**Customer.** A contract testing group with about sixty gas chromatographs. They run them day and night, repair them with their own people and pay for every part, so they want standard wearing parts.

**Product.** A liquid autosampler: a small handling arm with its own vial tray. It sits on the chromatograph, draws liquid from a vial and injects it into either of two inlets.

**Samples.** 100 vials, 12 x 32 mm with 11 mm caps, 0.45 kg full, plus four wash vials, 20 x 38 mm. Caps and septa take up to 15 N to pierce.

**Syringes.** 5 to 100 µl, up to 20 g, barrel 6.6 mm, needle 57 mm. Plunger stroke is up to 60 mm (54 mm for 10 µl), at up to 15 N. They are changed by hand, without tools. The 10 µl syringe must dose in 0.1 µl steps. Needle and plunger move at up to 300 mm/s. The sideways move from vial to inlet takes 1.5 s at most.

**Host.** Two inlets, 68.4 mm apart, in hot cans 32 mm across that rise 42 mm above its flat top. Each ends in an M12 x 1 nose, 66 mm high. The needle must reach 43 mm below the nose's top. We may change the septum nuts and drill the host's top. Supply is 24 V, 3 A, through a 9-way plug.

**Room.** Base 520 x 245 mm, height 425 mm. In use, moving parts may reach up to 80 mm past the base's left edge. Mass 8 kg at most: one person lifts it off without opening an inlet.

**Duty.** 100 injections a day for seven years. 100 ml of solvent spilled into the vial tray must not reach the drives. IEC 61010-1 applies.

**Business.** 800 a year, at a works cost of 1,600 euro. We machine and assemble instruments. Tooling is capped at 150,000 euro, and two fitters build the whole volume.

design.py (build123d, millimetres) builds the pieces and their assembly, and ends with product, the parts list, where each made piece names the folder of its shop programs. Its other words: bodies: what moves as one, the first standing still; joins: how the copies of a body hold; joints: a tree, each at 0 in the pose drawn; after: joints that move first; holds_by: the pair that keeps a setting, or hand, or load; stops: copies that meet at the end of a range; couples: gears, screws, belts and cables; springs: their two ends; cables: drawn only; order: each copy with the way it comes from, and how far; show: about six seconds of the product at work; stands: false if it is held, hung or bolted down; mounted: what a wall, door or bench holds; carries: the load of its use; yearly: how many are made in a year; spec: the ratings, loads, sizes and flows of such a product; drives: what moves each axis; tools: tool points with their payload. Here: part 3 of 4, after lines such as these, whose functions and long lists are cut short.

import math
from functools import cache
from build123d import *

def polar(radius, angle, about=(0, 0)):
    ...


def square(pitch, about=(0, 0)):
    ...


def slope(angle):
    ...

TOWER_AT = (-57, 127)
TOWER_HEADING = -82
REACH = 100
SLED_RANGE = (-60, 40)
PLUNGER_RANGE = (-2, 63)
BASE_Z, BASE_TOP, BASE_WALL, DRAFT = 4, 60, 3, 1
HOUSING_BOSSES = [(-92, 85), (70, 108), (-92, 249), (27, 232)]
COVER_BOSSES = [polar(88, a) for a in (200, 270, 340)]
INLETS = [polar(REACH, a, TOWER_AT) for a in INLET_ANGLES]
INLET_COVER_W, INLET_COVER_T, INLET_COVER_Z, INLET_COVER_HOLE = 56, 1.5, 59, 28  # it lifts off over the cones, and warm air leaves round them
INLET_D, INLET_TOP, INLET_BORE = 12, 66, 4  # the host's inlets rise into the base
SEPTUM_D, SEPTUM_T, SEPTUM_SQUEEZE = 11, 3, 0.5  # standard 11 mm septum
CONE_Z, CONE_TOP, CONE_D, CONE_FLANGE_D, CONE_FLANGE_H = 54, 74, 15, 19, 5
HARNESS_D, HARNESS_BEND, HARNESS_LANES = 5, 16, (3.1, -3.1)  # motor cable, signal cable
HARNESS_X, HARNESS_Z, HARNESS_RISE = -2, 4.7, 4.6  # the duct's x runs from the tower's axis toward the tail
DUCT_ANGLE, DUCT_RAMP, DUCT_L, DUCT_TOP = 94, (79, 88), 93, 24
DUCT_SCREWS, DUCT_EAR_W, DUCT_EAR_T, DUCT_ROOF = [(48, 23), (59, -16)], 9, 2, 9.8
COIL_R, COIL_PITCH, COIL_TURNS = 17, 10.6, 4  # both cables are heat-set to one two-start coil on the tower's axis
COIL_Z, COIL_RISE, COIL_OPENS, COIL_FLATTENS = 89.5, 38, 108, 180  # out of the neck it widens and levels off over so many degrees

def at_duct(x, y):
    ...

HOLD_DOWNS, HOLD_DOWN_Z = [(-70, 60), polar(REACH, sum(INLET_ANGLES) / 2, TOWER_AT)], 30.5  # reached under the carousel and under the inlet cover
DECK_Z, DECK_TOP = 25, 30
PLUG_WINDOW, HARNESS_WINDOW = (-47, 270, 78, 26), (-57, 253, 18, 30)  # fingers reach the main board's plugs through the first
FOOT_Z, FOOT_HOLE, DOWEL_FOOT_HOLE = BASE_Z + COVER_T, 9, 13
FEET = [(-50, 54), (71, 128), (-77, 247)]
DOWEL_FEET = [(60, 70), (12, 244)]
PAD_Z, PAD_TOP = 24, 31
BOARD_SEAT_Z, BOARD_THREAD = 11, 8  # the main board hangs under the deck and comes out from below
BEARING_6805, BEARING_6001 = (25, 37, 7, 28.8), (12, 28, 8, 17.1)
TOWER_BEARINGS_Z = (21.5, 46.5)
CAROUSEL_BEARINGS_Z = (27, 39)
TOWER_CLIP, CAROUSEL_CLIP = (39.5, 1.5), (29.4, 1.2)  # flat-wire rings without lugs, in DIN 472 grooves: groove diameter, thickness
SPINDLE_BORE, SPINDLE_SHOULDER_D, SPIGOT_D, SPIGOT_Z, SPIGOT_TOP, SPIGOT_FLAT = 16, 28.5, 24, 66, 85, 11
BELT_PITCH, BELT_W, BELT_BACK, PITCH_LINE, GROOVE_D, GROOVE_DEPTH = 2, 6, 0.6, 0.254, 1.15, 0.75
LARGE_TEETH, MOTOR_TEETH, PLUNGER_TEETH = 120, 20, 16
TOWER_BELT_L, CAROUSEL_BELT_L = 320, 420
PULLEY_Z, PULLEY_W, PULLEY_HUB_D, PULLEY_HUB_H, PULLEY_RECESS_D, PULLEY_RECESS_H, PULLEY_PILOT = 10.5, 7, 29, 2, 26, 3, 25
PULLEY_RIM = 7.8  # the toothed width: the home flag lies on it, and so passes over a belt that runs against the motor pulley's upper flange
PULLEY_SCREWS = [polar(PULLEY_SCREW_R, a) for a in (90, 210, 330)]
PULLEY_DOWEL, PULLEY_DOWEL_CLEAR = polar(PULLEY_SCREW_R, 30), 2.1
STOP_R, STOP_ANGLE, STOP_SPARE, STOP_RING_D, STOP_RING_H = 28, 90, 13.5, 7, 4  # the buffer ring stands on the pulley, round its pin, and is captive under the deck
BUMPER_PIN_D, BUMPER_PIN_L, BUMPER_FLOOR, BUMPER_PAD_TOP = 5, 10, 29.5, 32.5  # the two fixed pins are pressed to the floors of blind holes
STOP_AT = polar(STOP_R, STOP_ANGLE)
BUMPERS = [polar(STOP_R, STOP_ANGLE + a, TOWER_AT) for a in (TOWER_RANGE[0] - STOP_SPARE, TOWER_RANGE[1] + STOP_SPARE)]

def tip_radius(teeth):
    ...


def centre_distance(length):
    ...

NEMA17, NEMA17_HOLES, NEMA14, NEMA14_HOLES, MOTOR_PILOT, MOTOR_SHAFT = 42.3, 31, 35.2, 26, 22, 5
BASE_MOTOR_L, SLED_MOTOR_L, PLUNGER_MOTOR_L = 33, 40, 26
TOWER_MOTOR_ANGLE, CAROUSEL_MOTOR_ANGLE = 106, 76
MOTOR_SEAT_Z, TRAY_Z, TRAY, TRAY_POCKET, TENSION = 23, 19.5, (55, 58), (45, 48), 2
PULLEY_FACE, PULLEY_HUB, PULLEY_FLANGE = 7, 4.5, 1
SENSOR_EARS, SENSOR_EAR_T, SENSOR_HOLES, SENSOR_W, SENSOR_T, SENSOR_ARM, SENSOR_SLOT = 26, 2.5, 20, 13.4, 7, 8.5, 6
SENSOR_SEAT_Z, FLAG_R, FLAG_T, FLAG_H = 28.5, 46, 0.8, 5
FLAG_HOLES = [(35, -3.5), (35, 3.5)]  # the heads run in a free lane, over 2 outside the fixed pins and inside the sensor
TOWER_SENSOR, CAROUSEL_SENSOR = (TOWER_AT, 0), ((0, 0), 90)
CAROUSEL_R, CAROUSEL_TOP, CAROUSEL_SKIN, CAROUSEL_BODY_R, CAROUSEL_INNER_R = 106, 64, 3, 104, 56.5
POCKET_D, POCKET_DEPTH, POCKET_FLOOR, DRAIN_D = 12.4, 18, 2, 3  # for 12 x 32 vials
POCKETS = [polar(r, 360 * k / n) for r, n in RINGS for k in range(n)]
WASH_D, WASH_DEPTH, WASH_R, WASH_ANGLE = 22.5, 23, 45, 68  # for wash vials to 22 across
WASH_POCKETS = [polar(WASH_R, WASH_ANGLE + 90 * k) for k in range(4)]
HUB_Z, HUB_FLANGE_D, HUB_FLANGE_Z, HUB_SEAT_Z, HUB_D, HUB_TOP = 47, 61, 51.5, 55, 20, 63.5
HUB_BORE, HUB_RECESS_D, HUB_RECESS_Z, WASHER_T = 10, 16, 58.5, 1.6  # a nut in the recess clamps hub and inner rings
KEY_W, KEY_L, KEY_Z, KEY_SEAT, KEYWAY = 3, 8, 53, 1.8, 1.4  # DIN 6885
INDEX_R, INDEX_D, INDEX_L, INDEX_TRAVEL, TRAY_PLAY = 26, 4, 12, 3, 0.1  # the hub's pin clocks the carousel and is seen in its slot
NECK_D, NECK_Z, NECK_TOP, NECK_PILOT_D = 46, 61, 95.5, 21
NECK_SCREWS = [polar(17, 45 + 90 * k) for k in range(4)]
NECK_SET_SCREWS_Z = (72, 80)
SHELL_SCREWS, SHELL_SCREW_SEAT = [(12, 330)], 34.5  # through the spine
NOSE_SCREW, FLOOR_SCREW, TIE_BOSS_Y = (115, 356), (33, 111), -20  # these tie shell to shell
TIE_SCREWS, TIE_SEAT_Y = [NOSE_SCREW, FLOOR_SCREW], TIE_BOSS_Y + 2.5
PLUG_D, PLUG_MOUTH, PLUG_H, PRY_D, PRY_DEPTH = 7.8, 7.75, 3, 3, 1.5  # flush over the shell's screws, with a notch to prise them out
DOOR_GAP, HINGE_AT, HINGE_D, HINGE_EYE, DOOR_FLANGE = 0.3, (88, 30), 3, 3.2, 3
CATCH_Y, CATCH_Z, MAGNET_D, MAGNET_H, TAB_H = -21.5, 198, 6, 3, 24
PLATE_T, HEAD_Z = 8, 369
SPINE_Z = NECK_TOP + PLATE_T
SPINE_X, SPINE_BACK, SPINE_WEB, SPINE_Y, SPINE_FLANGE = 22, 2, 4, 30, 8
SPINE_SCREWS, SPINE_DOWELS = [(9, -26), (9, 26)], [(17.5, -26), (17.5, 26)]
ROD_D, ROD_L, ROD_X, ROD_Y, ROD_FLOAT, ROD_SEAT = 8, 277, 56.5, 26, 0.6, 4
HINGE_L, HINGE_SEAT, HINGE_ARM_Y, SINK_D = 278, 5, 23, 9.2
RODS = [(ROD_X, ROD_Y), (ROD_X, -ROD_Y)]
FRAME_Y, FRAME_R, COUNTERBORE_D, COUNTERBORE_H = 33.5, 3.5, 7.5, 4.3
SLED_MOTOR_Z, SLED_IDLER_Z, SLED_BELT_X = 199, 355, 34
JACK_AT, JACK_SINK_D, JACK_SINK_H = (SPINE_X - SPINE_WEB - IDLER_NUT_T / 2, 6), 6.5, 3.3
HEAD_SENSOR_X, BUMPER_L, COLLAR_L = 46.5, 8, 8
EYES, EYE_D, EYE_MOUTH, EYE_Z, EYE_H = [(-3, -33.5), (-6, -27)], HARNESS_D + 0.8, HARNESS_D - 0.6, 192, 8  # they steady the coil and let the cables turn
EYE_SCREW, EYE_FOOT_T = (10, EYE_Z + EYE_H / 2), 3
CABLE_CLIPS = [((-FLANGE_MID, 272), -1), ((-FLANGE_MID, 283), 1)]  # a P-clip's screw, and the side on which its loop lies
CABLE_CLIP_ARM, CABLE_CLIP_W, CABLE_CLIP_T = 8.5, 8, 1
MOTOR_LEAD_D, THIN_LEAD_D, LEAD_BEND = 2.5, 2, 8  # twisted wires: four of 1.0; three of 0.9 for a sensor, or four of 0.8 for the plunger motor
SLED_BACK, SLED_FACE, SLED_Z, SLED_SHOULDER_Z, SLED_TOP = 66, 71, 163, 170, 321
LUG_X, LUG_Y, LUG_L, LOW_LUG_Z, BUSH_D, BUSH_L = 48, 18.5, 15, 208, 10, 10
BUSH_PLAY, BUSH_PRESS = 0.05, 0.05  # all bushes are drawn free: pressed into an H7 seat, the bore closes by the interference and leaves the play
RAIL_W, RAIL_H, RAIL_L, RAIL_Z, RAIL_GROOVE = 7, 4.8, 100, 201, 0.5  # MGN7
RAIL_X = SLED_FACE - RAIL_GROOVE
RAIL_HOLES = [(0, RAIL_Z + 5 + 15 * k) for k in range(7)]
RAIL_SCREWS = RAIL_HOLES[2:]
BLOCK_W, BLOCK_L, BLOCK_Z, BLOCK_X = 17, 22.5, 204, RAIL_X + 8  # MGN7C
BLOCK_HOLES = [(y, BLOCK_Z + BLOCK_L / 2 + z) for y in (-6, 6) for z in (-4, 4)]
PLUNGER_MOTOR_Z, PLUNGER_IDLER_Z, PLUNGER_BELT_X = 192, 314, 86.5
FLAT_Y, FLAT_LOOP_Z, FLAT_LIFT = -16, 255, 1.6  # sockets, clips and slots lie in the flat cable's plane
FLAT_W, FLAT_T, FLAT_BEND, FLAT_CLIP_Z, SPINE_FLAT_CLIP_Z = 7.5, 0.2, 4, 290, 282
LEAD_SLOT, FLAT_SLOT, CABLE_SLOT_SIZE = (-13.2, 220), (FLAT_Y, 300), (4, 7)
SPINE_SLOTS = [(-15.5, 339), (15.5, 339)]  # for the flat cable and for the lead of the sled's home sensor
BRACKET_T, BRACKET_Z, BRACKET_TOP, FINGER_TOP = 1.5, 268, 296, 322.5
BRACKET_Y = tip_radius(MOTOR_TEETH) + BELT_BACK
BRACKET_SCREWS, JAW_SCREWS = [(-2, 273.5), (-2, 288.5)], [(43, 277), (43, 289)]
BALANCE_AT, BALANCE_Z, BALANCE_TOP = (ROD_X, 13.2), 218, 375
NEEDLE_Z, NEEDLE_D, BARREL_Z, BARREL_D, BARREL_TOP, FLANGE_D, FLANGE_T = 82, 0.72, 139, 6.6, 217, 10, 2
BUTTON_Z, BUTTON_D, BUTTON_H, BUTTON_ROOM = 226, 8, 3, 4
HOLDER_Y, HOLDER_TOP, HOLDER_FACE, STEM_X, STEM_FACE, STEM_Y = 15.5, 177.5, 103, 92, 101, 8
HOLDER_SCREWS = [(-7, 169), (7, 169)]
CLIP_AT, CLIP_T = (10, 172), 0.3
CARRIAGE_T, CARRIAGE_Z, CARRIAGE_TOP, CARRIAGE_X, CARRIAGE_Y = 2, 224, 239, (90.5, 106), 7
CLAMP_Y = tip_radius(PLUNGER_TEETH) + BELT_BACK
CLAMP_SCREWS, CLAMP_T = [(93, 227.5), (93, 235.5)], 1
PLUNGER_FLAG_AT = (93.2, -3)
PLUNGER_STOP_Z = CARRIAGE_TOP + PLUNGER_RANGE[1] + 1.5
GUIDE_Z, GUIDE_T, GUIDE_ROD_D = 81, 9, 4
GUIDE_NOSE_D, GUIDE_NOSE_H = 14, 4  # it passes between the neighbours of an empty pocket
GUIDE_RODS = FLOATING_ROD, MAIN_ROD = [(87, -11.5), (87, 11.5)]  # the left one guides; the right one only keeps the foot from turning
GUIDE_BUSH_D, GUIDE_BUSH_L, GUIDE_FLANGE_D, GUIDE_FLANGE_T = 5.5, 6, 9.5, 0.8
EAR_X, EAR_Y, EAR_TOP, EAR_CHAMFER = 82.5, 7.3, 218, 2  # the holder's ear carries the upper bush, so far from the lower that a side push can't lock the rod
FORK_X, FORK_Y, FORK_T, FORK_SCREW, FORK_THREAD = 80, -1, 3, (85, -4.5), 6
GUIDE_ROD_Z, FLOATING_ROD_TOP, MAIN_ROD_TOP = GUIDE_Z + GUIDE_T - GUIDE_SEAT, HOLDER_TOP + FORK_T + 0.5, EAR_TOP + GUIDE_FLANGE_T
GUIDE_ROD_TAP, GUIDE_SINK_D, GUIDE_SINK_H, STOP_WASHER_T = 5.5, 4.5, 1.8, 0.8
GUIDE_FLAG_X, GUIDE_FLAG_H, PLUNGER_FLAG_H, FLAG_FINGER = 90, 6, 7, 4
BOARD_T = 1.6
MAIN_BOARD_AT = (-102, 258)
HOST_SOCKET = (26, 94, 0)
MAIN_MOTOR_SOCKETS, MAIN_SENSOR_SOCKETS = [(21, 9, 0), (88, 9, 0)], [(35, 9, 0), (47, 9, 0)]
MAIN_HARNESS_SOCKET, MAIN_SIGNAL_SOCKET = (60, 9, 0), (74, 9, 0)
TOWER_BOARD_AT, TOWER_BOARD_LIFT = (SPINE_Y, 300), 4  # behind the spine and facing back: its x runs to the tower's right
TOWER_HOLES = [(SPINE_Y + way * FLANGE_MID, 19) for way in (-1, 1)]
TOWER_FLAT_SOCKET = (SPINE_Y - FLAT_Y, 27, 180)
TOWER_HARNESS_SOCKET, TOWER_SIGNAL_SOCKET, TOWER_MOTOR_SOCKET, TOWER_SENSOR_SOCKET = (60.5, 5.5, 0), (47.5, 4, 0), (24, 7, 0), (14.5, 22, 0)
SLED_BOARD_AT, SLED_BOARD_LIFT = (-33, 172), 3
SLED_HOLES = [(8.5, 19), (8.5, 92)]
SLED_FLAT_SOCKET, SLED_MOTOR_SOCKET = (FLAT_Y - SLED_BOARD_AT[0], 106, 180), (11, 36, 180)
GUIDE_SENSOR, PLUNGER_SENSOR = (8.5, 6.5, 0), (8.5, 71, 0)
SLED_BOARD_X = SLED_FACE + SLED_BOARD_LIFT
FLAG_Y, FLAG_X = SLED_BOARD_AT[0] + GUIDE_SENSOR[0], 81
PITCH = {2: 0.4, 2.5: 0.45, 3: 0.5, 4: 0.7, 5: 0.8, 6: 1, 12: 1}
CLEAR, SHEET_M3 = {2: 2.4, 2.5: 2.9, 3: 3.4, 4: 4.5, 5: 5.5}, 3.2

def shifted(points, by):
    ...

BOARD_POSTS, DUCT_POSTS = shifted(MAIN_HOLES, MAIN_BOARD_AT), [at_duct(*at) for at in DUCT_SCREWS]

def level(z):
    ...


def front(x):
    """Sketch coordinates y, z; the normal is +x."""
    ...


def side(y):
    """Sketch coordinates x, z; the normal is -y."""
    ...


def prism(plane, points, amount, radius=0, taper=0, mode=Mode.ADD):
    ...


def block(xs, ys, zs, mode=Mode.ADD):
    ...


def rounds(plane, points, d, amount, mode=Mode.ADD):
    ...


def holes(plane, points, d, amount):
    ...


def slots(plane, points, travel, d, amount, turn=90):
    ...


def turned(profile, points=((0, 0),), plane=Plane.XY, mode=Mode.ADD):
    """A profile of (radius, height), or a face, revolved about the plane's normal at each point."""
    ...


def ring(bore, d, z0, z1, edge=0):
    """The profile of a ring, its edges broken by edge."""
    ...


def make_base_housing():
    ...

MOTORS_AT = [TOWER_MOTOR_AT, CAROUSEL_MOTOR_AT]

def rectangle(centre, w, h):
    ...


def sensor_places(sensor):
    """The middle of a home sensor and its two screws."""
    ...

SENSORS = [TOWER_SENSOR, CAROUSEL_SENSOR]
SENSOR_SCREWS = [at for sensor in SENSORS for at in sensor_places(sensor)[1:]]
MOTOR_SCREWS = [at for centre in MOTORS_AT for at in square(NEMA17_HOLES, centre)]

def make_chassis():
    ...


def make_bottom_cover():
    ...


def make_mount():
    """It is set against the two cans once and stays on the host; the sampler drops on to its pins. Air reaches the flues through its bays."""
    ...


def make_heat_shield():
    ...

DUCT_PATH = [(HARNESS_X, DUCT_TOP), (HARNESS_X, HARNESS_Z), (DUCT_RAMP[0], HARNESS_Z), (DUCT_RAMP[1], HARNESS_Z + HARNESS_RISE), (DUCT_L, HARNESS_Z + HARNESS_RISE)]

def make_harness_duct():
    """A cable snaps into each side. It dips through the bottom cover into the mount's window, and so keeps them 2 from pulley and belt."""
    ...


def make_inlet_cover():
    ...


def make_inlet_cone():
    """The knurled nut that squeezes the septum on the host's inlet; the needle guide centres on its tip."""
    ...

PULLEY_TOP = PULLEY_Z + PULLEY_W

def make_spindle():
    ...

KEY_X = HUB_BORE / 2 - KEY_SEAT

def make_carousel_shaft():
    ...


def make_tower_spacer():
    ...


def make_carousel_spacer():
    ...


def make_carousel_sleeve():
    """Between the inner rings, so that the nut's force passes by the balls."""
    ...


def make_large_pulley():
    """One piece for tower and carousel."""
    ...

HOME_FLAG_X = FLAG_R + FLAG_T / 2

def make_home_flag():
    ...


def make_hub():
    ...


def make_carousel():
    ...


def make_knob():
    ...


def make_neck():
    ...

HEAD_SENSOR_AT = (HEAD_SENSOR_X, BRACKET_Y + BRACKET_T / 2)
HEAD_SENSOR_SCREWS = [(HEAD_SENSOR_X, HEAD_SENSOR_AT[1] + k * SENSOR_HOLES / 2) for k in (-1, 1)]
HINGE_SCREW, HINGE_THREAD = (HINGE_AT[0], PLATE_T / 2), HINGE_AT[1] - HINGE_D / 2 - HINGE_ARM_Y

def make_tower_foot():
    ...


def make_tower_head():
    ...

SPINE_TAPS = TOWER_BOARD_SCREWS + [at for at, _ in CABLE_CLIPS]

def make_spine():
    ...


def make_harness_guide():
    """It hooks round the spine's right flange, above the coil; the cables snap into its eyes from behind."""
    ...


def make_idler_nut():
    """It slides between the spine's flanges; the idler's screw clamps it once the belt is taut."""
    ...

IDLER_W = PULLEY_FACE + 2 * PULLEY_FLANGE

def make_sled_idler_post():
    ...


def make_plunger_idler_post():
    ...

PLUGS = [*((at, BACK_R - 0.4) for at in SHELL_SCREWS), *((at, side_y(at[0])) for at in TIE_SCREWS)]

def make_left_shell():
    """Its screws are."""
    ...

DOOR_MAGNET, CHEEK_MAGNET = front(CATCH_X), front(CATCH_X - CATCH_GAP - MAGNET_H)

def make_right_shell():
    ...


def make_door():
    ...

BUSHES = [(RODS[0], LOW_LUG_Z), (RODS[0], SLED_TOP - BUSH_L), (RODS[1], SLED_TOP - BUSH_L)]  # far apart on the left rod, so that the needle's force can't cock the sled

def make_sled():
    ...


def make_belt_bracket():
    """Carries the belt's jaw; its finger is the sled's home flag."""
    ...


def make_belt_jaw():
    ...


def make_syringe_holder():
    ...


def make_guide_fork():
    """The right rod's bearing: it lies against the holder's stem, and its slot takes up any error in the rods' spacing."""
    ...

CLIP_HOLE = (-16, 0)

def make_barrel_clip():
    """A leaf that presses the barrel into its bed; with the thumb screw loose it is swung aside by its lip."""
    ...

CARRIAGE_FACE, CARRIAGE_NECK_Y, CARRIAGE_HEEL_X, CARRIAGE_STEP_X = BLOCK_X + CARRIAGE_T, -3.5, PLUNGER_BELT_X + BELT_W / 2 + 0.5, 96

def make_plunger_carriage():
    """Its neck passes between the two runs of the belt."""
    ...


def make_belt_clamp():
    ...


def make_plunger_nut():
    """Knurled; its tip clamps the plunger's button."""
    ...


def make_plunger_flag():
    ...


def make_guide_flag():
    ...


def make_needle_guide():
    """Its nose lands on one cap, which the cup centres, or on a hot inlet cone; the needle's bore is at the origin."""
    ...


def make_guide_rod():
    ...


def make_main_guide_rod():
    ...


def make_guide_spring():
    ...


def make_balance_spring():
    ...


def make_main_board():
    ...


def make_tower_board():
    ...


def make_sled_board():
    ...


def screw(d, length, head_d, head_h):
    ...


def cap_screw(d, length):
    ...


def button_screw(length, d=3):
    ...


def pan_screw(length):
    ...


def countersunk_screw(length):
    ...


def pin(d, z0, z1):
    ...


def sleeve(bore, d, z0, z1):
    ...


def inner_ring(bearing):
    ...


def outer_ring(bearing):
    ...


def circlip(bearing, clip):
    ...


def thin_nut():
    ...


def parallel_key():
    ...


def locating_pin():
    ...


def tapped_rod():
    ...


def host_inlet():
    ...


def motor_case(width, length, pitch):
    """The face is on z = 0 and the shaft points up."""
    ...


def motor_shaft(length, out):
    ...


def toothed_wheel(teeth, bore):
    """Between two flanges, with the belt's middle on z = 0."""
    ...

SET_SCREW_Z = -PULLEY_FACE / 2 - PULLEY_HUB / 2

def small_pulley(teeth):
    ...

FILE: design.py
def idler_wheel(teeth):
    with BuildPart() as wheel:
        toothed_wheel(teeth, 5.54)
    return wheel.part


def belt(large, small, distance):
    """Round a wheel at the origin and one along x; the teeth are left off."""
    def loop(more):
        a, b = tip_radius(large) + more, tip_radius(small) + more
        angle = math.degrees(math.acos((a - b) / distance))
        with BuildSketch() as sketch:
            with BuildLine():
                ThreePointArc(polar(a, angle), (-a, 0), polar(a, -angle))
                Line(polar(a, -angle), polar(b, -angle, (distance, 0)))
                ThreePointArc(polar(b, -angle, (distance, 0)), (distance + b, 0), polar(b, angle, (distance, 0)))
                Line(polar(b, angle, (distance, 0)), polar(a, angle))
            make_face()
        return sketch.sketch
    with BuildPart() as band:
        extrude(loop(BELT_BACK), BELT_W / 2, both=True)
        extrude(loop(0), BELT_W / 2, both=True, mode=Mode.SUBTRACT)
    return band.part


def slotted_sensor(ears_z):
    """The arms point down from z = 0; the ears lie on ears_z."""
    with BuildPart() as sensor:
        block((-SENSOR_W / 2, SENSOR_W / 2), (-SENSOR_T / 2, SENSOR_T / 2), (-SENSOR_ARM, 0))
        block((-SENSOR_SLOT / 2, SENSOR_SLOT / 2), (-SENSOR_T, SENSOR_T), (-SENSOR_ARM, -2), Mode.SUBTRACT)
        prism(level(ears_z), rectangle((0, 0), SENSOR_EARS, SENSOR_T), SENSOR_EAR_T, radius=2)
        holes(level(ears_z), [(-SENSOR_HOLES / 2, 0), (SENSOR_HOLES / 2, 0)], 3.2, SENSOR_EAR_T)
    return sensor.part


def board_sensor():
    with BuildPart() as sensor:
        block((-6.5, 6.5), (-3, 3), (0, 10.5))
        block((-2.5, 2.5), (-3, 3), (3, 10.5), Mode.SUBTRACT)
    return sensor.part


def socket(w, d, h):
    """A keyed header with its plug in it."""
    with BuildPart() as part:
        block((-w / 2, w / 2), (-d / 2, d / 2), (0, 0.75 * h))
        block((0.6 - w / 2, w / 2 - 0.6), (0.6 - d / 2, d / 2 - 0.6), (0, h))
        block((-1, 1), (-d / 2, 0), (0, h))
    return part.part


def host_socket():
    """D-sub DE-9, right-angle; its flange stands at the board's edge."""
    with BuildPart() as part:
        block((-15.4, 15.4), (-9, 0), (0, 10.5))
        block((-15.4, 15.4), (0, 1), (0, 12.5))
        prism(side(1), [(-8.2, 2.1), (8.2, 2.1), (9.4, 10.4), (-9.4, 10.4)], -6, radius=2.5)
        prism(side(2), [(-7.6, 2.6), (7.6, 2.6), (8.8, 9.9), (-8.8, 9.9)], -6, radius=2, mode=Mode.SUBTRACT)
        rounds(side(1), [(-12.5, 6.25), (12.5, 6.25)], 4.8, -5)
    return part.part


def ribbon_clip():
    half = FLAT_W / 2 + 1.5
    with BuildPart() as part:
        block((-half, half), (-4, 4), (0, FLAT_LIFT + 1.2))
        block((1.3 - half, half), (-4, 4), (FLAT_LIFT - FLAT_T / 2, FLAT_LIFT + FLAT_T / 2), Mode.SUBTRACT)
    return part.part


def cable_clip():
    """A P-clip, drawn shut on its cable; the screw is at the origin."""
    r, half = HARNESS_D / 2 + CABLE_CLIP_T, CABLE_CLIP_W / 2
    with BuildPart() as part:
        block((-half, CABLE_CLIP_ARM), (-half, half), (0, 2 * CABLE_CLIP_T))
        rounds(side(half), [(CABLE_CLIP_ARM, r)], 2 * r, CABLE_CLIP_W)
        holes(side(half), [(CABLE_CLIP_ARM, r)], HARNESS_D, CABLE_CLIP_W)
        holes(Plane.XY, [(0, 0)], SHEET_M3, 2 * CABLE_CLIP_T)
    return part.part


def flanged_bush():
    """The flange lies under z = 0."""
    bore, r, rim, end = (GUIDE_ROD_D + BUSH_PLAY + BUSH_PRESS) / 2, (GUIDE_BUSH_D + BUSH_PRESS) / 2, GUIDE_FLANGE_D / 2, GUIDE_BUSH_L - GUIDE_FLANGE_T
    with BuildPart() as part:
        turned([(bore, -GUIDE_FLANGE_T), (rim, -GUIDE_FLANGE_T), (rim, 0), (r, 0), (r, end - 0.3), (r - 0.2, end), (bore, end)])
    return part.part


def thumb_screw():
    with BuildPart() as part:
        turned([(0, -5), (1.15, -5), (1.5, -4.65), (1.5, 0), (2.75, 0), (2.75, 1.5), (5, 1.5), (5, 4.2), (4.7, 4.5), (0, 4.5)])
    return part.part


def grommet(travel, d, t):
    with BuildPart() as part:
        for width, z0, z1 in ((d, 0, t), (d + 1.6, -1, 0), (d + 1.6, t, t + 1)):
            with BuildSketch(level(z0)):
                SlotCenterToCenter(travel, width)
            extrude(amount=z1 - z0)
        slots(level(-1), [(0, 0)], travel, d - 1.6, t + 2, turn=0)
    return part.part


def shaft_collar():
    with BuildPart() as part:
        turned(ring(ROD_D, 15, 0, COLLAR_L, 0.3))
        holes(front(0), [(0, COLLAR_L / 2)], 4, -10)
    return part.part


def rail():
    with BuildPart() as part:
        block((0, RAIL_H), (-RAIL_W / 2, RAIL_W / 2), (0, RAIL_L))
        places = shifted(RAIL_HOLES, (0, -RAIL_Z))
        holes(front(0), places, 2.4, RAIL_H)
        holes(front(2.5), places, 4.2, RAIL_H)
    return part.part


def rail_block():
    with BuildPart() as part:
        block((1.5, BLOCK_X - RAIL_X), (-BLOCK_W / 2, BLOCK_W / 2), (0, BLOCK_L))
        block((0, RAIL_H + 0.02), (-RAIL_W / 2 - 0.02, RAIL_W / 2 + 0.02), (0, BLOCK_L), Mode.SUBTRACT)
        holes(front(BLOCK_X - RAIL_X), shifted(BLOCK_HOLES, (0, -BLOCK_Z)), 2, -2.5)
    return part.part


def syringe_barrel():
    r, neck, dead = BARREL_D / 2, BARREL_TOP - FLANGE_T, BARREL_Z + 2
    with BuildPart() as part:
        turned([(0, NEEDLE_Z), (NEEDLE_D / 2, NEEDLE_Z + 1), (NEEDLE_D / 2, BARREL_Z), (r - 1, BARREL_Z), (r, BARREL_Z + 1), (r, neck), (FLANGE_D / 2, neck),
                (FLANGE_D / 2, BARREL_TOP), (0.25, BARREL_TOP), (0.25, dead), (0, dead)])
    return part.part


def syringe_plunger():
    tip = BARREL_Z + 2 - PLUNGER_RANGE[0]
    with BuildPart() as part:
        turned([(0, tip), (0.23, tip), (0.23, BUTTON_Z), (BUTTON_D / 2, BUTTON_Z), (BUTTON_D / 2, BUTTON_Z + BUTTON_H), (0, BUTTON_Z + BUTTON_H)])
    return part.part


def vial(d, height, cap_d):
    """With its crimp cap, the septum pierced."""
    r, cap, neck = d / 2 - 0.2, cap_d / 2, height - 6
    with BuildPart() as part:
        turned([(0, 0), (r, 0), (r, neck - 4), (cap - 1.5, neck - 1), (cap - 1.5, neck), (cap, neck), (cap, height), (0.6, height), (0.6, height - 1.5),
                (cap - 2.5, height - 1.5), (cap - 2.5, neck - 1), (r - 1, neck - 4.5), (r - 1, 1), (0, 1)])
    return part.part


# Places

TOWER = Location((*TOWER_AT, 0), (0, 0, TOWER_HEADING))
UP, DOWN = (0, 0, 1), (0, 0, -1)
AHEAD, LEFT = (*polar(1, TOWER_HEADING), 0), (*polar(1, TOWER_HEADING + 90), 0)
BEHIND, RIGHT = (*polar(-1, TOWER_HEADING), 0), (*polar(-1, TOWER_HEADING + 90), 0)


def upright(point, z, turn=0):
    return Location((*point, z), (0, 0, turn))


def hanging(point, z):
    return Location((*point, z), (180, 0, 0))


def forward(point, x):
    """On the tower at (y, z), its own z toward the needle."""
    return TOWER * Plane((x, *point), x_dir=(0, 1, 0), z_dir=(1, 0, 0)).location


def backward(point, x):
    return TOWER * Plane((x, *point), x_dir=(0, 1, 0), z_dir=(-1, 0, 0)).location


def leftward(point, y):
    """On the tower at (x, z), its own z to the tower's left."""
    return TOWER * Plane((point[0], y, point[1]), x_dir=(1, 0, 0), z_dir=(0, 1, 0)).location


def on_board(board, place):
    return board * Location((place[0], place[1], BOARD_T), (0, 0, place[2]))


def tower_point(x, y, z):
    return [round(v, 3) for v in (TOWER * Pos(x, y, z)).position]

BELT_Z = PULLEY_Z + PULLEY_FACE / 2
BASE_MOTORS = [hanging(at, MOTOR_SEAT_Z) for at in MOTORS_AT]
SLED_MOTOR, PLUNGER_MOTOR = forward((0, SLED_MOTOR_Z), SPINE_X - SPINE_WEB), forward((0, PLUNGER_MOTOR_Z), SLED_BACK)
MOTOR_PULLEYS = [*(upright(at, BELT_Z) for at in MOTORS_AT), forward((0, SLED_MOTOR_Z), SLED_BELT_X)]
PLUNGER_PULLEY = forward((0, PLUNGER_MOTOR_Z), PLUNGER_BELT_X)
IDLERS = [forward((0, SLED_IDLER_Z), SLED_BELT_X), forward((0, PLUNGER_IDLER_Z), PLUNGER_BELT_X)]
LARGE_PULLEYS = [upright(centre, PULLEY_Z, angle) for centre, angle in SENSORS]
CAROUSEL_TURN = Rot(0, 0, CAROUSEL_SENSOR[1])
HEAD_SENSOR = TOWER * upright(HEAD_SENSOR_AT, HEAD_Z - SENSOR_EAR_T, 90)
MAIN_BOARD_PLACE = upright(MAIN_BOARD_AT, BOARD_SEAT_Z - BOARD_T)
TOWER_BOARD_X = SPINE_BACK - TOWER_BOARD_LIFT
TOWER_BOARD_PLACE = backward(TOWER_BOARD_AT, TOWER_BOARD_X) * Rot(0, 0, 180)
SLED_BOARD_PLACE = forward(SLED_BOARD_AT, SLED_BOARD_X)
COLLAR_Z = LOW_LUG_Z + SLED_RANGE[0] - BUMPER_L - COLLAR_L
SAMPLE_POCKET, SAMPLE_VIAL, WASH_VIAL = 7, (12, 32, 11), (20, 38, 13)  # diameter, height, cap

if __name__ == "__main__":
    large_pulley, home_flag, inlet_cone = make_large_pulley(), make_home_flag(), make_inlet_cone()
    guide_bush, guide_spring, heat_shield = flanged_bush(), make_guide_spring(), make_heat_shield()
    base_motor, base_shaft, motor_pulley = motor_case(NEMA17, BASE_MOTOR_L, NEMA17_HOLES), motor_shaft(BASE_MOTOR_L, 17), small_pulley(MOTOR_TEETH)
    home_sensor, flag_sensor = slotted_sensor(0), board_sensor()
    motor_socket, sensor_socket, flat_socket = socket(10, 4.5, 8), socket(8, 4.5, 8), socket(11.2, 5.6, 2)
    flat_clip, rod_screw, sled_rod, mount_dowel, inlet = ribbon_clip(), countersunk_screw(12), tapped_rod(), locating_pin(), host_inlet()
    assembly = Compound(children=[
        Location() * make_chassis(),  # Chassis-1
        Location() * make_base_housing(),  # Base housing-1
        Pos(0, 0, BASE_Z) * make_bottom_cover(),  # Bottom cover-1
        Location() * make_mount(),  # Mount-1
        *[upright(at, HOLD_DOWN_Z) * cap_screw(4, 30) for at in HOLD_DOWNS],  # Mount screw
        *[hanging(at, BASE_Z) * button_screw(8, 4) for at in FEET],  # Chassis screw
        *[upright(at, 0) * mount_dowel for at in DOWEL_FEET],  # Mount dowel
        *[hanging(at, PAD_Z) * screw(3.9, 19, 7.5, 3.1) for at in HOUSING_BOSSES],  # Housing screw
        *[hanging(at, BASE_Z) * screw(3.9, 13, 7.5, 3.1) for at in COVER_BOSSES],  # Cover screw
        Pos(0, 0, INLET_COVER_Z) * make_inlet_cover(),  # Inlet cover-1
        *[upright(at, 0) * inlet for at in INLETS],  # Host inlet
        *[upright(at, FOOT_Z) * heat_shield for at in INLETS],  # Heat shield
        *[upright(at, INLET_TOP) * sleeve(NEEDLE_D + 0.1, SEPTUM_D, 0, SEPTUM_T) for at in INLETS],  # Septum
        *[upright(at, CONE_Z) * inlet_cone for at in INLETS],  # Inlet cone
        upright(TOWER_AT, 0, DUCT_ANGLE) * make_harness_duct(),  # Harness duct-1
        *[hanging(at, DUCT_ROOF - DUCT_EAR_T) * button_screw(8) for at in DUCT_POSTS],  # Duct screw
        *[upright(TOWER_AT, z) * outer_ring(BEARING_6805) for z in TOWER_BEARINGS_Z],  # Tower outer ring
        *[upright(TOWER_AT, z) * inner_ring(BEARING_6805) for z in TOWER_BEARINGS_Z],  # Tower inner ring
        upright(TOWER_AT, TOWER_BEARINGS_Z[0] + BEARING_6805[2]) * make_tower_spacer(),  # Tower spacer-1
        upright(TOWER_AT, TOWER_BEARINGS_Z[1] + BEARING_6805[2]) * circlip(BEARING_6805, TOWER_CLIP),  # Tower circlip-1
        upright(TOWER_AT, 0) * make_spindle(),  # Spindle-1
        upright(TOWER_AT, PULLEY_TOP + PULLEY_HUB_H) * sleeve(25.4, 28.6, 0, 2),  # Wave spring-1
        *[Pos(0, 0, z) * outer_ring(BEARING_6001) for z in CAROUSEL_BEARINGS_Z],  # Carousel outer ring
        *[Pos(0, 0, z) * inner_ring(BEARING_6001) for z in CAROUSEL_BEARINGS_Z],  # Carousel inner ring
        Pos(0, 0, CAROUSEL_BEARINGS_Z[0] + BEARING_6001[2]) * make_carousel_spacer(),  # Carousel spacer-1
        Pos(0, 0, CAROUSEL_BEARINGS_Z[0] + BEARING_6001[2]) * make_carousel_sleeve(),  # Carousel sleeve-1
        Pos(0, 0, CAROUSEL_BEARINGS_Z[1] + BEARING_6001[2]) * circlip(BEARING_6001, CAROUSEL_CLIP),  # Carousel circlip-1
        CAROUSEL_TURN * make_carousel_shaft(),  # Carousel shaft-1
        *[place * large_pulley for place in LARGE_PULLEYS],  # Large pulley
        *[place * hanging(at, PULLEY_RECESS_H) * button_screw(10, 2.5) for place in LARGE_PULLEYS for at in PULLEY_SCREWS],  # Pulley screw
        *[place * upright(PULLEY_DOWEL, PULLEY_W - 4) * pin(2, 0, 8) for place in LARGE_PULLEYS],  # Pulley dowel
        *[place * Pos(HOME_FLAG_X, 0, PULLEY_RIM) * home_flag for place in LARGE_PULLEYS],  # Home flag
        *[place * upright(at, PULLEY_RIM + FLAG_T) * pan_screw(6) for place in LARGE_PULLEYS for at in FLAG_HOLES],  # Flag screw
        LARGE_PULLEYS[0] * upright(STOP_AT, 0) * pin(4, 0, 12),  # Stop pin-1
        *[upright(at, BUMPER_FLOOR - BUMPER_PIN_L) * pin(BUMPER_PIN_D, 0, BUMPER_PIN_L) for at in BUMPERS],  # Bumper pin
        LARGE_PULLEYS[0] * upright(STOP_AT, PULLEY_RIM) * sleeve(3.7, STOP_RING_D, 0, STOP_RING_H),  # Swivel bumper-1
        *[place * base_motor for place in BASE_MOTORS],  # Base motor
        *[place * base_shaft for place in BASE_MOTORS],  # Base motor shaft
        *[place * motor_pulley for place in MOTOR_PULLEYS],  # Motor pulley
        *[place * Location((6, 0, SET_SCREW_Z), (0, 90, 0)) * pin(3, -4, 0) for place in [*MOTOR_PULLEYS, PLUNGER_PULLEY]],  # Pulley set screw
        *[hanging(at, TRAY_Z) * button_screw(8) for at in MOTOR_SCREWS],  # Motor screw
        upright(TOWER_AT, BELT_Z, TOWER_MOTOR_ANGLE) * belt(LARGE_TEETH, MOTOR_TEETH, centre_distance(TOWER_BELT_L)),  # Tower belt-1
        upright((0, 0), BELT_Z, CAROUSEL_MOTOR_ANGLE) * belt(LARGE_TEETH, MOTOR_TEETH, centre_distance(CAROUSEL_BELT_L)),  # Carousel belt-1
        *[upright(sensor_places(s)[0], SENSOR_SEAT_Z, s[1]) * home_sensor for s in SENSORS],  # Home sensor
        *[upright(at, SENSOR_SEAT_Z + SENSOR_EAR_T) * button_screw(6) for at in SENSOR_SCREWS],  # Sensor screw
        MAIN_BOARD_PLACE * make_main_board(),  # Main board-1
        *[hanging(at, BOARD_SEAT_Z - BOARD_T) * button_screw(8) for at in BOARD_POSTS],  # Board screw
        on_board(MAIN_BOARD_PLACE, HOST_SOCKET) * host_socket(),  # Host socket-1
        *[on_board(MAIN_BOARD_PLACE, at) * motor_socket for at in MAIN_MOTOR_SOCKETS],  # Motor socket
        *[on_board(MAIN_BOARD_PLACE, at) * sensor_socket for at in MAIN_SENSOR_SOCKETS],  # Sensor socket
        on_board(MAIN_BOARD_PLACE, MAIN_HARNESS_SOCKET) * socket(10, 5, 9),  # Harness socket-1
        on_board(MAIN_BOARD_PLACE, MAIN_SIGNAL_SOCKET) * socket(12, 4.25, 7.3),  # Signal socket-1
        CAROUSEL_TURN * make_hub(),  # Hub-1
        CAROUSEL_TURN * Pos(INDEX_R, 0, HUB_FLANGE_Z) * pin(INDEX_D, 0, INDEX_L),  # Hub pin-1
        CAROUSEL_TURN * Pos(KEY_X, 0, KEY_Z) * parallel_key(),  # Hub key-1
        Pos(0, 0, HUB_RECESS_Z) * sleeve(6.4, 12, 0, WASHER_T),  # Hub washer-1
        Pos(0, 0, HUB_RECESS_Z + WASHER_T) * thin_nut(),  # Hub nut-1
        Location() * make_carousel(),  # Carousel-1
        Pos(0, 0, CAROUSEL_TOP) * make_knob(),  # Knob-1
        upright(POCKETS[SAMPLE_POCKET], CAROUSEL_TOP - POCKET_DEPTH) * vial(*SAMPLE_VIAL),  # Sample vial-1
        upright(WASH_POCKETS[0], CAROUSEL_TOP - WASH_DEPTH) * vial(*WASH_VIAL),  # Wash vial-1
        TOWER * make_neck(),  # Neck-1
        *[backward((0, z), -SPIGOT_FLAT - 10) * pin(5, -10, 0) for z in NECK_SET_SCREWS_Z],  # Neck set screw
        TOWER * Pos(0, 0, NECK_TOP) * make_tower_foot(),  # Tower foot-1
        *[TOWER * upright(at, SPINE_Z) * cap_screw(4, 16) for at in NECK_SCREWS],  # Neck screw
        TOWER * make_spine(),  # Spine-1
        TOWER * Pos(0, 0, HEAD_Z) * make_tower_head(),  # Tower head-1
        *[TOWER * hanging(at, NECK_TOP + COUNTERBORE_H) * cap_screw(4, 12) for at in SPINE_SCREWS],  # Spine screw
        *[TOWER * upright(at, HEAD_Z + PLATE_T - COUNTERBORE_H) * cap_screw(4, 12) for at in SPINE_SCREWS],  # Spine screw
        *[TOWER * upright(at, z - 6) * pin(3, 0, 12) for z in (SPINE_Z, HEAD_Z) for at in SPINE_DOWELS],  # Spine dowel
        *[TOWER * upright(at, SPINE_Z - ROD_SEAT) * sled_rod for at in RODS],  # Sled rod
        *[TOWER * hanging(at, NECK_TOP + 0.1) * rod_screw for at in RODS],  # Rod screw
        TOWER * upright(RODS[0], COLLAR_Z, -90) * shaft_collar(),  # Stop collar-1
        leftward((ROD_X, COLLAR_Z + COLLAR_L / 2), ROD_Y + ROD_D / 2 + 4) * pin(4, -4, 0),  # Collar set screw-1
        *[TOWER * upright(RODS[0], z) * sleeve(ROD_D - 0.3, 14, 0, BUMPER_L) for z in (COLLAR_Z + COLLAR_L, HEAD_Z - BUMPER_L)],  # Sled bumper
        SLED_MOTOR * motor_case(NEMA17, SLED_MOTOR_L, NEMA17_HOLES),  # Sled motor-1
        SLED_MOTOR * motor_shaft(SLED_MOTOR_L, 20),  # Sled motor shaft-1
        *[forward(at, SPINE_X) * button_screw(8) for at in square(NEMA17_HOLES, (0, SLED_MOTOR_Z))],  # Motor screw
        forward((0, SLED_IDLER_Z), SPINE_X) * make_sled_idler_post(),  # Sled idler post-1
        IDLERS[0] * sleeve(3, 5.5, -IDLER_W / 2, IDLER_W / 2),  # Sled idler core-1
        IDLERS[0] * idler_wheel(MOTOR_TEETH),  # Sled idler-1
        IDLERS[0] * Pos(0, 0, IDLER_W / 2) * cap_screw(3, 25),  # Sled idler screw-1
        TOWER * make_idler_nut(),  # Idler nut-1
        TOWER * upright(JACK_AT, HEAD_Z + PLATE_T - JACK_SINK_H) * cap_screw(3, 20),  # Jack screw-1
        MOTOR_PULLEYS[2] * Rot(0, 0, 90) * belt(MOTOR_TEETH, MOTOR_TEETH, SLED_IDLER_Z - SLED_MOTOR_Z),  # Sled belt-1
        *[forward(at, SPINE_X - SPINE_WEB) * grommet(*CABLE_SLOT_SIZE, SPINE_WEB) for at in SPINE_SLOTS],  # Harness grommet
        TOWER * make_harness_guide(),  # Harness guide-1
        TOWER * side(-SPINE_Y - EYE_FOOT_T).location * Pos(*EYE_SCREW) * button_screw(10),  # Harness guide screw-1
        *[backward(at, TOWER_BOARD_X) * Rot(0, 0, 90 - 90 * way) * cable_clip() for at, way in CABLE_CLIPS],  # Cable clip
        *[backward(at, TOWER_BOARD_X - 2 * CABLE_CLIP_T) * button_screw(12) for at, _ in CABLE_CLIPS],  # Cable clip screw
        HEAD_SENSOR * home_sensor,  # Home sensor-3
        *[TOWER * hanging(at, HEAD_Z - SENSOR_EAR_T) * button_screw(6) for at in HEAD_SENSOR_SCREWS],  # Sensor screw
        TOWER_BOARD_PLACE * make_tower_board(),  # Tower board-1
        *[backward(at, SPINE_BACK) * sleeve(3.2, 6, 0, TOWER_BOARD_LIFT) for at in SPINE_TAPS],  # Tower board spacer
        *[TOWER_BOARD_PLACE * upright(at, BOARD_T) * button_screw(12) for at in TOWER_HOLES],  # Tower board screw
        on_board(TOWER_BOARD_PLACE, TOWER_MOTOR_SOCKET) * motor_socket,  # Motor socket-3
        on_board(TOWER_BOARD_PLACE, TOWER_SENSOR_SOCKET) * sensor_socket,  # Sensor socket-3
        on_board(TOWER_BOARD_PLACE, TOWER_HARNESS_SOCKET) * socket(10, 10, 5),  # Harness side socket-1
        on_board(TOWER_BOARD_PLACE, TOWER_SIGNAL_SOCKET) * socket(12, 7, 4.3),  # Signal side socket-1
        on_board(TOWER_BOARD_PLACE, TOWER_FLAT_SOCKET) * flat_socket,  # Flat socket-1
        forward((FLAT_Y, SPINE_FLAT_CLIP_Z), SPINE_X) * flat_clip,  # Ribbon clip-1
        backward((FLAT_Y, FLAT_CLIP_Z), SLED_BACK) * flat_clip,  # Ribbon clip-2
        TOWER * upright(BALANCE_AT, BALANCE_Z + 2.5) * make_balance_spring(),  # Balance spring-1
        forward((BALANCE_AT[1], BALANCE_TOP - 1), ROD_X - 6) * pin(2, 0, 12),  # Spring pin-1
        backward((BALANCE_AT[1], BALANCE_Z), SLED_BACK - 15) * cap_screw(3, 20),  # Spring screw-1
        backward((BALANCE_AT[1], BALANCE_Z), SLED_BACK) * sleeve(3.2, 5, 0, 15),  # Spring spacer-1
        TOWER * upright(HINGE_AT, SPINE_Z - HINGE_SEAT) * pin(HINGE_D, 0, HINGE_L),  # Hinge rod-1
        TOWER * side(HINGE_AT[1] - HINGE_D / 2 - 5).location * Pos(HINGE_SCREW[0], HEAD_Z + HINGE_SCREW[1]) * pin(3, -5, 0),  # Hinge set screw-1
        TOWER * make_door(),  # Door-1
        TOWER * DOOR_MAGNET.location * Pos(CATCH_Y, CATCH_Z) * pin(MAGNET_D, 0, MAGNET_H),  # Magnet-1
        TOWER * CHEEK_MAGNET.location * Pos(CATCH_Y, CATCH_Z) * pin(MAGNET_D, 0, MAGNET_H),  # Magnet-2
        TOWER * make_right_shell(),  # Right shell-1
        TOWER * make_left_shell(),  # Left shell-1
        *[leftward(at, -SPINE_Y) * sleeve(4, 5, -6, 0) for at in SHELL_SCREWS],  # Shell insert
        *[leftward(at, SHELL_SCREW_SEAT) * cap_screw(4, 70) for at in SHELL_SCREWS],  # Shell screw
        leftward(NOSE_SCREW, TIE_SEAT_Y) * screw(2.9, 9.5, 5.5, 2.4),  # Nose screw-1
        leftward(FLOOR_SCREW, TIE_SEAT_Y) * screw(2.9, 9.5, 5.5, 2.4),  # Floor screw-1
        *[leftward(at, y) * pin(PLUG_D, -PLUG_H, 0) for at, y in PLUGS],  # Screw plug
        TOWER * make_sled(),  # Sled-1
        *[TOWER * upright(at, z) * sleeve(ROD_D + BUSH_PLAY + BUSH_PRESS, BUSH_D + BUSH_PRESS, 0, BUSH_L) for at, z in BUSHES],  # Bush
        backward((BRACKET_Y + BRACKET_T, BRACKET_Z), SLED_BACK) * make_belt_bracket(),  # Belt bracket-1
        *[backward(at, SLED_BACK - BRACKET_T) * cap_screw(3, 5) for at in BRACKET_SCREWS],  # Bracket screw
        TOWER * make_belt_jaw(),  # Belt jaw-1
        *[leftward(at, BRACKET_Y + BRACKET_T) * button_screw(6) for at in JAW_SCREWS],  # Jaw screw
        *[forward(at, SLED_BACK) * Rot(0, 0, turn) * grommet(*CABLE_SLOT_SIZE, SLED_FACE - SLED_BACK) for at, turn in ((FLAT_SLOT, 0), (LEAD_SLOT, 90))],  # Grommet
        TOWER * Pos(RAIL_X, 0, RAIL_Z) * rail(),  # Rail-1
        TOWER * Pos(RAIL_X, 0, BLOCK_Z) * rail_block(),  # Rail block-1
        *[forward(at, RAIL_X + 2.5) * cap_screw(2, 6) for at in RAIL_SCREWS],  # Rail screw
        forward((0, PLUNGER_STOP_Z), SLED_BACK + 1) * pin(3, 0, 14),  # Plunger stop-1
        PLUNGER_MOTOR * motor_case(NEMA14, PLUNGER_MOTOR_L, NEMA14_HOLES),  # Plunger motor-1
        PLUNGER_MOTOR * motor_shaft(PLUNGER_MOTOR_L, 24),  # Plunger motor shaft-1
        *[forward(at, SLED_FACE) * button_screw(8) for at in square(NEMA14_HOLES, (0, PLUNGER_MOTOR_Z))],  # Motor screw
        PLUNGER_PULLEY * small_pulley(PLUNGER_TEETH),  # Plunger pulley-1
        forward((0, PLUNGER_IDLER_Z), SLED_FACE) * make_plunger_idler_post(),  # Plunger idler post-1
        IDLERS[1] * sleeve(3, 5.5, -IDLER_W / 2, IDLER_W / 2),  # Plunger idler core-1
        IDLERS[1] * idler_wheel(PLUNGER_TEETH),  # Plunger idler-1
        IDLERS[1] * Pos(0, 0, IDLER_W / 2) * cap_screw(3, 25),  # Plunger idler screw-1
        PLUNGER_PULLEY * Rot(0, 0, 90) * belt(PLUNGER_TEETH, PLUNGER_TEETH, PLUNGER_IDLER_Z - PLUNGER_MOTOR_Z),  # Plunger belt-1
        SLED_BOARD_PLACE * make_sled_board(),  # Sled board-1
        *[SLED_BOARD_PLACE * upright(at, -SLED_BOARD_LIFT) * sleeve(3.2, 6, 0, SLED_BOARD_LIFT) for at in SLED_HOLES],  # Sled board spacer
        *[SLED_BOARD_PLACE * upright(at, BOARD_T) * button_screw(8) for at in SLED_HOLES],  # Board screw
        *[on_board(SLED_BOARD_PLACE, at) * flag_sensor for at in (GUIDE_SENSOR, PLUNGER_SENSOR)],  # Board sensor
        on_board(SLED_BOARD_PLACE, SLED_FLAT_SOCKET) * flat_socket,  # Flat socket-2
        on_board(SLED_BOARD_PLACE, SLED_MOTOR_SOCKET) * socket(8.2, 5, 4.3),  # Plunger socket-1
        TOWER * make_syringe_holder(),  # Syringe holder-1
        *[backward(at, SLED_BACK) * cap_screw(3, 12) for at in HOLDER_SCREWS],  # Holder screw
        *[TOWER * place * guide_bush for place in (upright(MAIN_ROD, SLED_Z), hanging(MAIN_ROD, EAR_TOP))],  # Guide bush
        TOWER * Pos(0, 0, HOLDER_TOP) * make_guide_fork(),  # Guide fork-1
        TOWER * upright(FORK_SCREW, HOLDER_TOP + FORK_T) * pan_screw(8),  # Fork screw-1
        forward(CLIP_AT, HOLDER_FACE) * Rot(0, 0, 180) * Pos(-CLIP_HOLE[0], 0, 0) * make_barrel_clip(),  # Barrel clip-1
        forward(CLIP_AT, HOLDER_FACE + CLIP_T) * thumb_screw(),  # Clip screw-1
        TOWER * Pos(REACH, 0, 0) * syringe_barrel(),  # Syringe barrel-1
        TOWER * Pos(REACH, 0, 0) * syringe_plunger(),  # Syringe plunger-1
        TOWER * make_plunger_carriage(),  # Plunger carriage-1
        *[forward(at, CARRIAGE_FACE) * pan_screw(4) for at in BLOCK_HOLES],  # Carriage screw
        TOWER * side(CLAMP_Y + CLAMP_T).location * Pos(PLUNGER_BELT_X, CARRIAGE_Z) * make_belt_clamp(),  # Belt clamp-1
        *[leftward(at, CLAMP_Y + CLAMP_T) * pan_screw(4) for at in CLAMP_SCREWS],  # Clamp screw
        TOWER * upright((PLUNGER_FLAG_AT[0], FLAG_Y - FLAG_T / 2), CARRIAGE_TOP, -90) * make_plunger_flag(),  # Plunger flag-1
        TOWER * upright(PLUNGER_FLAG_AT, CARRIAGE_TOP + FLAG_T) * pan_screw(4),  # Clamp screw-3
        TOWER * Pos(REACH, 0, BUTTON_Z + BUTTON_H) * make_plunger_nut(),  # Plunger nut-1
        TOWER * Pos(REACH, 0, GUIDE_Z) * make_needle_guide(),  # Needle guide-1
        TOWER * upright(FLOATING_ROD, GUIDE_ROD_Z) * make_guide_rod(),  # Guide rod-1
        TOWER * upright(MAIN_ROD, GUIDE_ROD_Z) * make_main_guide_rod(),  # Main guide rod-1
        *[TOWER * hanging(at, GUIDE_Z + GUIDE_NOSE_H + GUIDE_SINK_H) * pan_screw(6) for at in GUIDE_RODS],  # Foot screw
        *[TOWER * upright(at, GUIDE_Z + GUIDE_T) * guide_spring for at in GUIDE_RODS],  # Guide spring
        TOWER * upright(FLOATING_ROD, SLED_Z - GUIDE_FLANGE_T) * sleeve(4.3, 9, 0, GUIDE_FLANGE_T),  # Seat washer-1
        *[TOWER * upright(at, z) * pan_screw(4) for at, z in zip(GUIDE_RODS, (FLOATING_ROD_TOP + FLAG_T, MAIN_ROD_TOP + STOP_WASHER_T))],  # Guide screw
        TOWER * upright(MAIN_ROD, MAIN_ROD_TOP) * sleeve(2.2, 6, 0, STOP_WASHER_T),  # Guide washer-1
        TOWER * upright((GUIDE_FLAG_X, FLAG_Y - FLAG_T / 2), FLOATING_ROD_TOP + FLAG_T, -90) * Rot(180, 0, 0) * make_guide_flag(),  # Guide flag-1
    ])


def copies(name, first, last):
    return [f"{name}-{k}" for k in range(first, last + 1)]


def made(folder, material, finish, **more):
    return {"folder": folder, "material": material, "finish": finish, **more}


def bought(name, material, finish, grams, **more):
    return {"bought": name, "material": material, "finish": finish, "grams": grams, **more}


def thread(d, start, end, male=False):
    return {"male": male, "d": d, "pitch": PITCH[d], "from": list(start), "to": list(end)}


def motor_threads(pitch):
    return [thread(3, (x, y, 0), (x, y, -5)) for x, y in square(pitch)]


def pulley_threads(teeth):
    return [thread(3, (tip_radius(teeth) + 1.7, 0, SET_SCREW_Z), (MOTOR_SHAFT / 2, 0, SET_SCREW_Z))]


def rod_threads(length):
    return [thread(2, (0, 0, 0), (0, 0, GUIDE_ROD_TAP)), thread(2, (0, 0, length), (0, 0, length - GUIDE_ROD_TAP))]


def put(names, way, travel):
    return {"put": [names] if isinstance(names, str) else names, "from": list(way), "travel": travel}


def first(names):
    return {"put": [names] if isinstance(names, str) else names}


def wound(name):
    return {"put": [name], "in_place": "wound"}


def group(name, steps):
    return {"group": name, "steps": steps}


def lead(d, finish, *points):
    return {"d": d, "finish": finish, "through": [[body, list(at), list(way)] for body, at, way in points]}


def on_tower(body, at, way):
    return body, tower_point(*at), [round(v, 4) for v in (Rot(0, 0, TOWER_HEADING) * Pos(*way)).position]

def bent(points, radius):
    """Places and headings along straight runs through the points, with a bend of that radius at each corner."""
    points = [Vector(p) for p in points]
    way = [(points[0], points[1] - points[0])]
    for before, corner, after in zip(points, points[1:], points[2:]):
        into, out = (corner - before).normalized(), (after - corner).normalized()
        angle = into.get_angle(out)
        reach, steps = radius * slope(angle / 2), math.ceil(angle / 25)
        bend = Edge.make_tangent_arc(corner - into * reach, into, corner + out * reach)
        way += [(bend @ (k / steps), bend % (k / steps)) for k in range(steps + 1)]
    way.append((points[-1], points[-1] - points[-2]))
    return [([round(v, 3) for v in at], [round(v, 4) for v in heading.normalized()]) for at, heading in way]


def laid(body, points, radius):
    return [(body, *place) if body == "frame" else on_tower(body, *place) for place in bent(points, radius)]


def main_plug(place, h=8):
    return (MAIN_BOARD_AT[0] + place[0], MAIN_BOARD_AT[1] + place[1], BOARD_SEAT_Z + h)


def base_lead(points, place):
    """It ends in a service loop, which lets the main board hang out below the base, and goes down through the deck's window to its plug."""
    x, y, z = main_plug(place)
    return laid("frame", [*points, (x, y + 32, 53), (x, y + 32, 35), (x, y, 35), (x, y, z)], LEAD_BEND)


def flank(z):
    """Along the right wall, away from the heat shields."""
    return (64, 150, z), (59, 188, z), (39, 233, z)


def ducted(plug, lane):
    """From a plug on the main board over a loop, down through the deck's window, and along one side of the duct into the spindle."""
    down, low, top = (HARNESS_WINDOW[0] - lane, HARNESS_WINDOW[1] - 10.5), HARNESS_Z + HARNESS_RISE, DECK_TOP + HARNESS_BEND + 2
    duct = [(*at_duct(along, lane), z) for along, z in [(DUCT_L + 3, low), *DUCT_PATH[-2::-1]]]
    return laid("frame", [plug, (plug[0] + 3, plug[1] + 4, top), (*down, top), (*down, low), *duct], HARNESS_BEND)


def coiled(lane, eye):
    """Up the spindle and round the coil, as far as the tangent that leads to its eye. Nothing holds it here."""
    start = DUCT_ANGLE - TOWER_HEADING + math.copysign(90, lane)
    end = math.degrees(math.atan2(eye[1], eye[0]) - math.acos(COIL_R / math.hypot(*eye))) % 360 + 360 * COIL_TURNS

    def spot(turn):
        radius = COIL_R - (COIL_R - abs(lane)) * math.exp(-(turn / COIL_OPENS) ** 2)
        return Vector(*polar(radius, start + turn), COIL_Z + COIL_RISE * math.erf(turn / COIL_FLATTENS) + COIL_PITCH * turn / 360)

    steps = round((end - start) / 15)
    return [(spot(turn), (spot(turn + 1) - spot(turn - 1)).normalized()) for turn in ((end - start) * k / steps for k in range(steps + 1))]


def harness(k, lower_plug, upper_plug):
    """One of the tower's two cables: duct, coil, eye, P-clip, tower board."""
    *turns, (end, heading) = coiled(HARNESS_LANES[k], EYES[k])
    (y, z), way = CABLE_CLIPS[k]
    clip = (TOWER_BOARD_X - CABLE_CLIP_T - HARNESS_D / 2, y + way * CABLE_CLIP_ARM)
    rise = [end, (*EYES[k], end.Z + heading.Z * math.dist(EYES[k], (end.X, end.Y))), (*EYES[k], SLED_MOTOR_Z + NEMA17 / 2), (*clip, z - 20), (*clip, z + 7),
            (*upper_plug[:2], upper_plug[2] - 3), upper_plug]
    return [*ducted(lower_plug, HARNESS_LANES[k]), *(on_tower("tower", *place) for place in turns), *laid("tower", rise, HARNESS_BEND)]


def tower_plug(place, h=8, along=0):
    return (TOWER_BOARD_X - BOARD_T - h, TOWER_BOARD_AT[0] - place[0], TOWER_BOARD_AT[1] + place[1] + along)


def flat_cable():
    """Over the tower board's edge, through the spine, down to a loop that rolls through the sled's whole stroke, and through the sled to its board."""
    start, end = tower_plug(TOWER_FLAT_SOCKET, 1, 2.8), sled_plug(SLED_FLAT_SOCKET, 1, 2.8)
    back, ahead, high, low = SPINE_X + FLAT_LIFT, SLED_BACK - FLAT_LIFT, SPINE_SLOTS[0][1] + 1, FLAT_SLOT[1] + 1
    fixed = [start, *((x, FLAT_Y, z) for x, z in ((start[0], high), (back, high), (back, FLAT_LOOP_Z)))]
    moving = [*((x, FLAT_Y, z) for x, z in ((ahead, FLAT_LOOP_Z), (ahead, low), (end[0], low))), end]
    return [*laid("tower", fixed, FLAT_BEND), on_tower("sled", ((back + ahead) / 2, FLAT_Y, FLAT_LOOP_Z - (ahead - back) / 2), X), *laid("sled", moving, FLAT_BEND)]


def head_sensor_lead():
    """Down the front of the web on the left, through it, and over the tower board's edge."""
    y, z = SPINE_SLOTS[1]
    x, high, behind = HEAD_SENSOR_X - SENSOR_T / 2, HEAD_Z - 2, tower_plug(TOWER_SENSOR_SOCKET, 17)
    return laid("tower", [(x, y, high), (SPINE_X + 9, y, high), (SPINE_X + 9, y, z), (behind[0], y, z), behind, tower_plug(TOWER_SENSOR_SOCKET)], LEAD_BEND)


def sled_motor_lead():
    behind = tower_plug(TOWER_MOTOR_SOCKET, 16.5)
    return laid("tower", [(*behind[:2], SLED_MOTOR_Z + NEMA17 / 2), behind, tower_plug(TOWER_MOTOR_SOCKET)], LEAD_BEND)


def sled_plug(place, h, along):
    return (SLED_BOARD_X + BOARD_T + h, SLED_BOARD_AT[0] + place[0], SLED_BOARD_AT[1] + place[1] + along)


def plunger_motor_lead():
    """It keeps to the left of the flat cable's loop as far as its grommet, and goes round the sled board's edge."""
    (y, z), plug, outlet = LEAD_SLOT, sled_plug(SLED_MOTOR_SOCKET, 2.2, 2.5), (SLED_BACK - PLUNGER_MOTOR_L + 4, 0)
    points = [(*outlet, PLUNGER_MOTOR_Z + NEMA14 / 2), (*outlet, z - 3), (SLED_BACK - 2, y + 1, z - 1), (FLAG_X + 0.5, y, z + 2.5), (*plug[:2], plug[2] + 3.5), plug]
    return laid("sled", points, 3 * THIN_LEAD_D + 0.5)


X = (1, 0, 0)
GREY, DARK, ANODISED, STAINLESS, ZINC = "#c6c8c5 plastic", "#2e3032 plastic", "anodised aluminium", "stainless steel", "zinc steel"
BLACK = "black anodised"
ALU, S303, S304, SHELL = "aluminium 6061-T6", "stainless steel 303", "stainless steel 304", "PC-ABS V0"
BASE_STEPPER = "stepper motor NEMA 17 x 33, 0.9 deg, 1.2 A, 0.26 N m, shaft 5 x 17"
SLED_STEPPER = "stepper motor NEMA 17 x 40, 1.8 deg, 1.2 A, 0.4 N m, shaft 5 x 20"
PLUNGER_STEPPER = "stepper motor NEMA 14 x 26, 0.9 deg, 0.5 A, 0.12 N m, shaft 5 x 24"
SYRINGE = "autosampler syringe 10 microlitres, cone-tip needle 0.72 x 57, bore under 0.2"
NEEDLE_AT = tower_point(REACH, 0, NEEDLE_Z)


def aim(point):
    """Tower and carousel angles that bring the needle over a point of the carousel."""
    apart, radius = math.hypot(*TOWER_AT), math.hypot(*point)
    heading = math.degrees(math.atan2(-TOWER_AT[1], -TOWER_AT[0]) + math.acos((REACH**2 + apart**2 - radius**2) / (2 * REACH * apart)))
    x, y = polar(REACH, heading, TOWER_AT)
    return {"tower": round(heading - TOWER_HEADING, 2), "carousel": round(math.degrees(math.atan2(y, x) - math.atan2(point[1], point[0])), 2)}


def dip(landing_z, depth, seconds):
    """The sled goes down until the guide lands, and then on while the guide stays."""
    fall = GUIDE_Z - landing_z
    return [{"move": {"sled": -fall}, "seconds": 0.2}, {"move": {"sled": -fall - depth, "guide": depth}, "seconds": seconds}]


def lift(landing_z, seconds):
    return [{"move": {"sled": landing_z - GUIDE_Z, "guide": 0}, "seconds": seconds}, {"move": {"sled": 0}, "seconds": 0.2}]
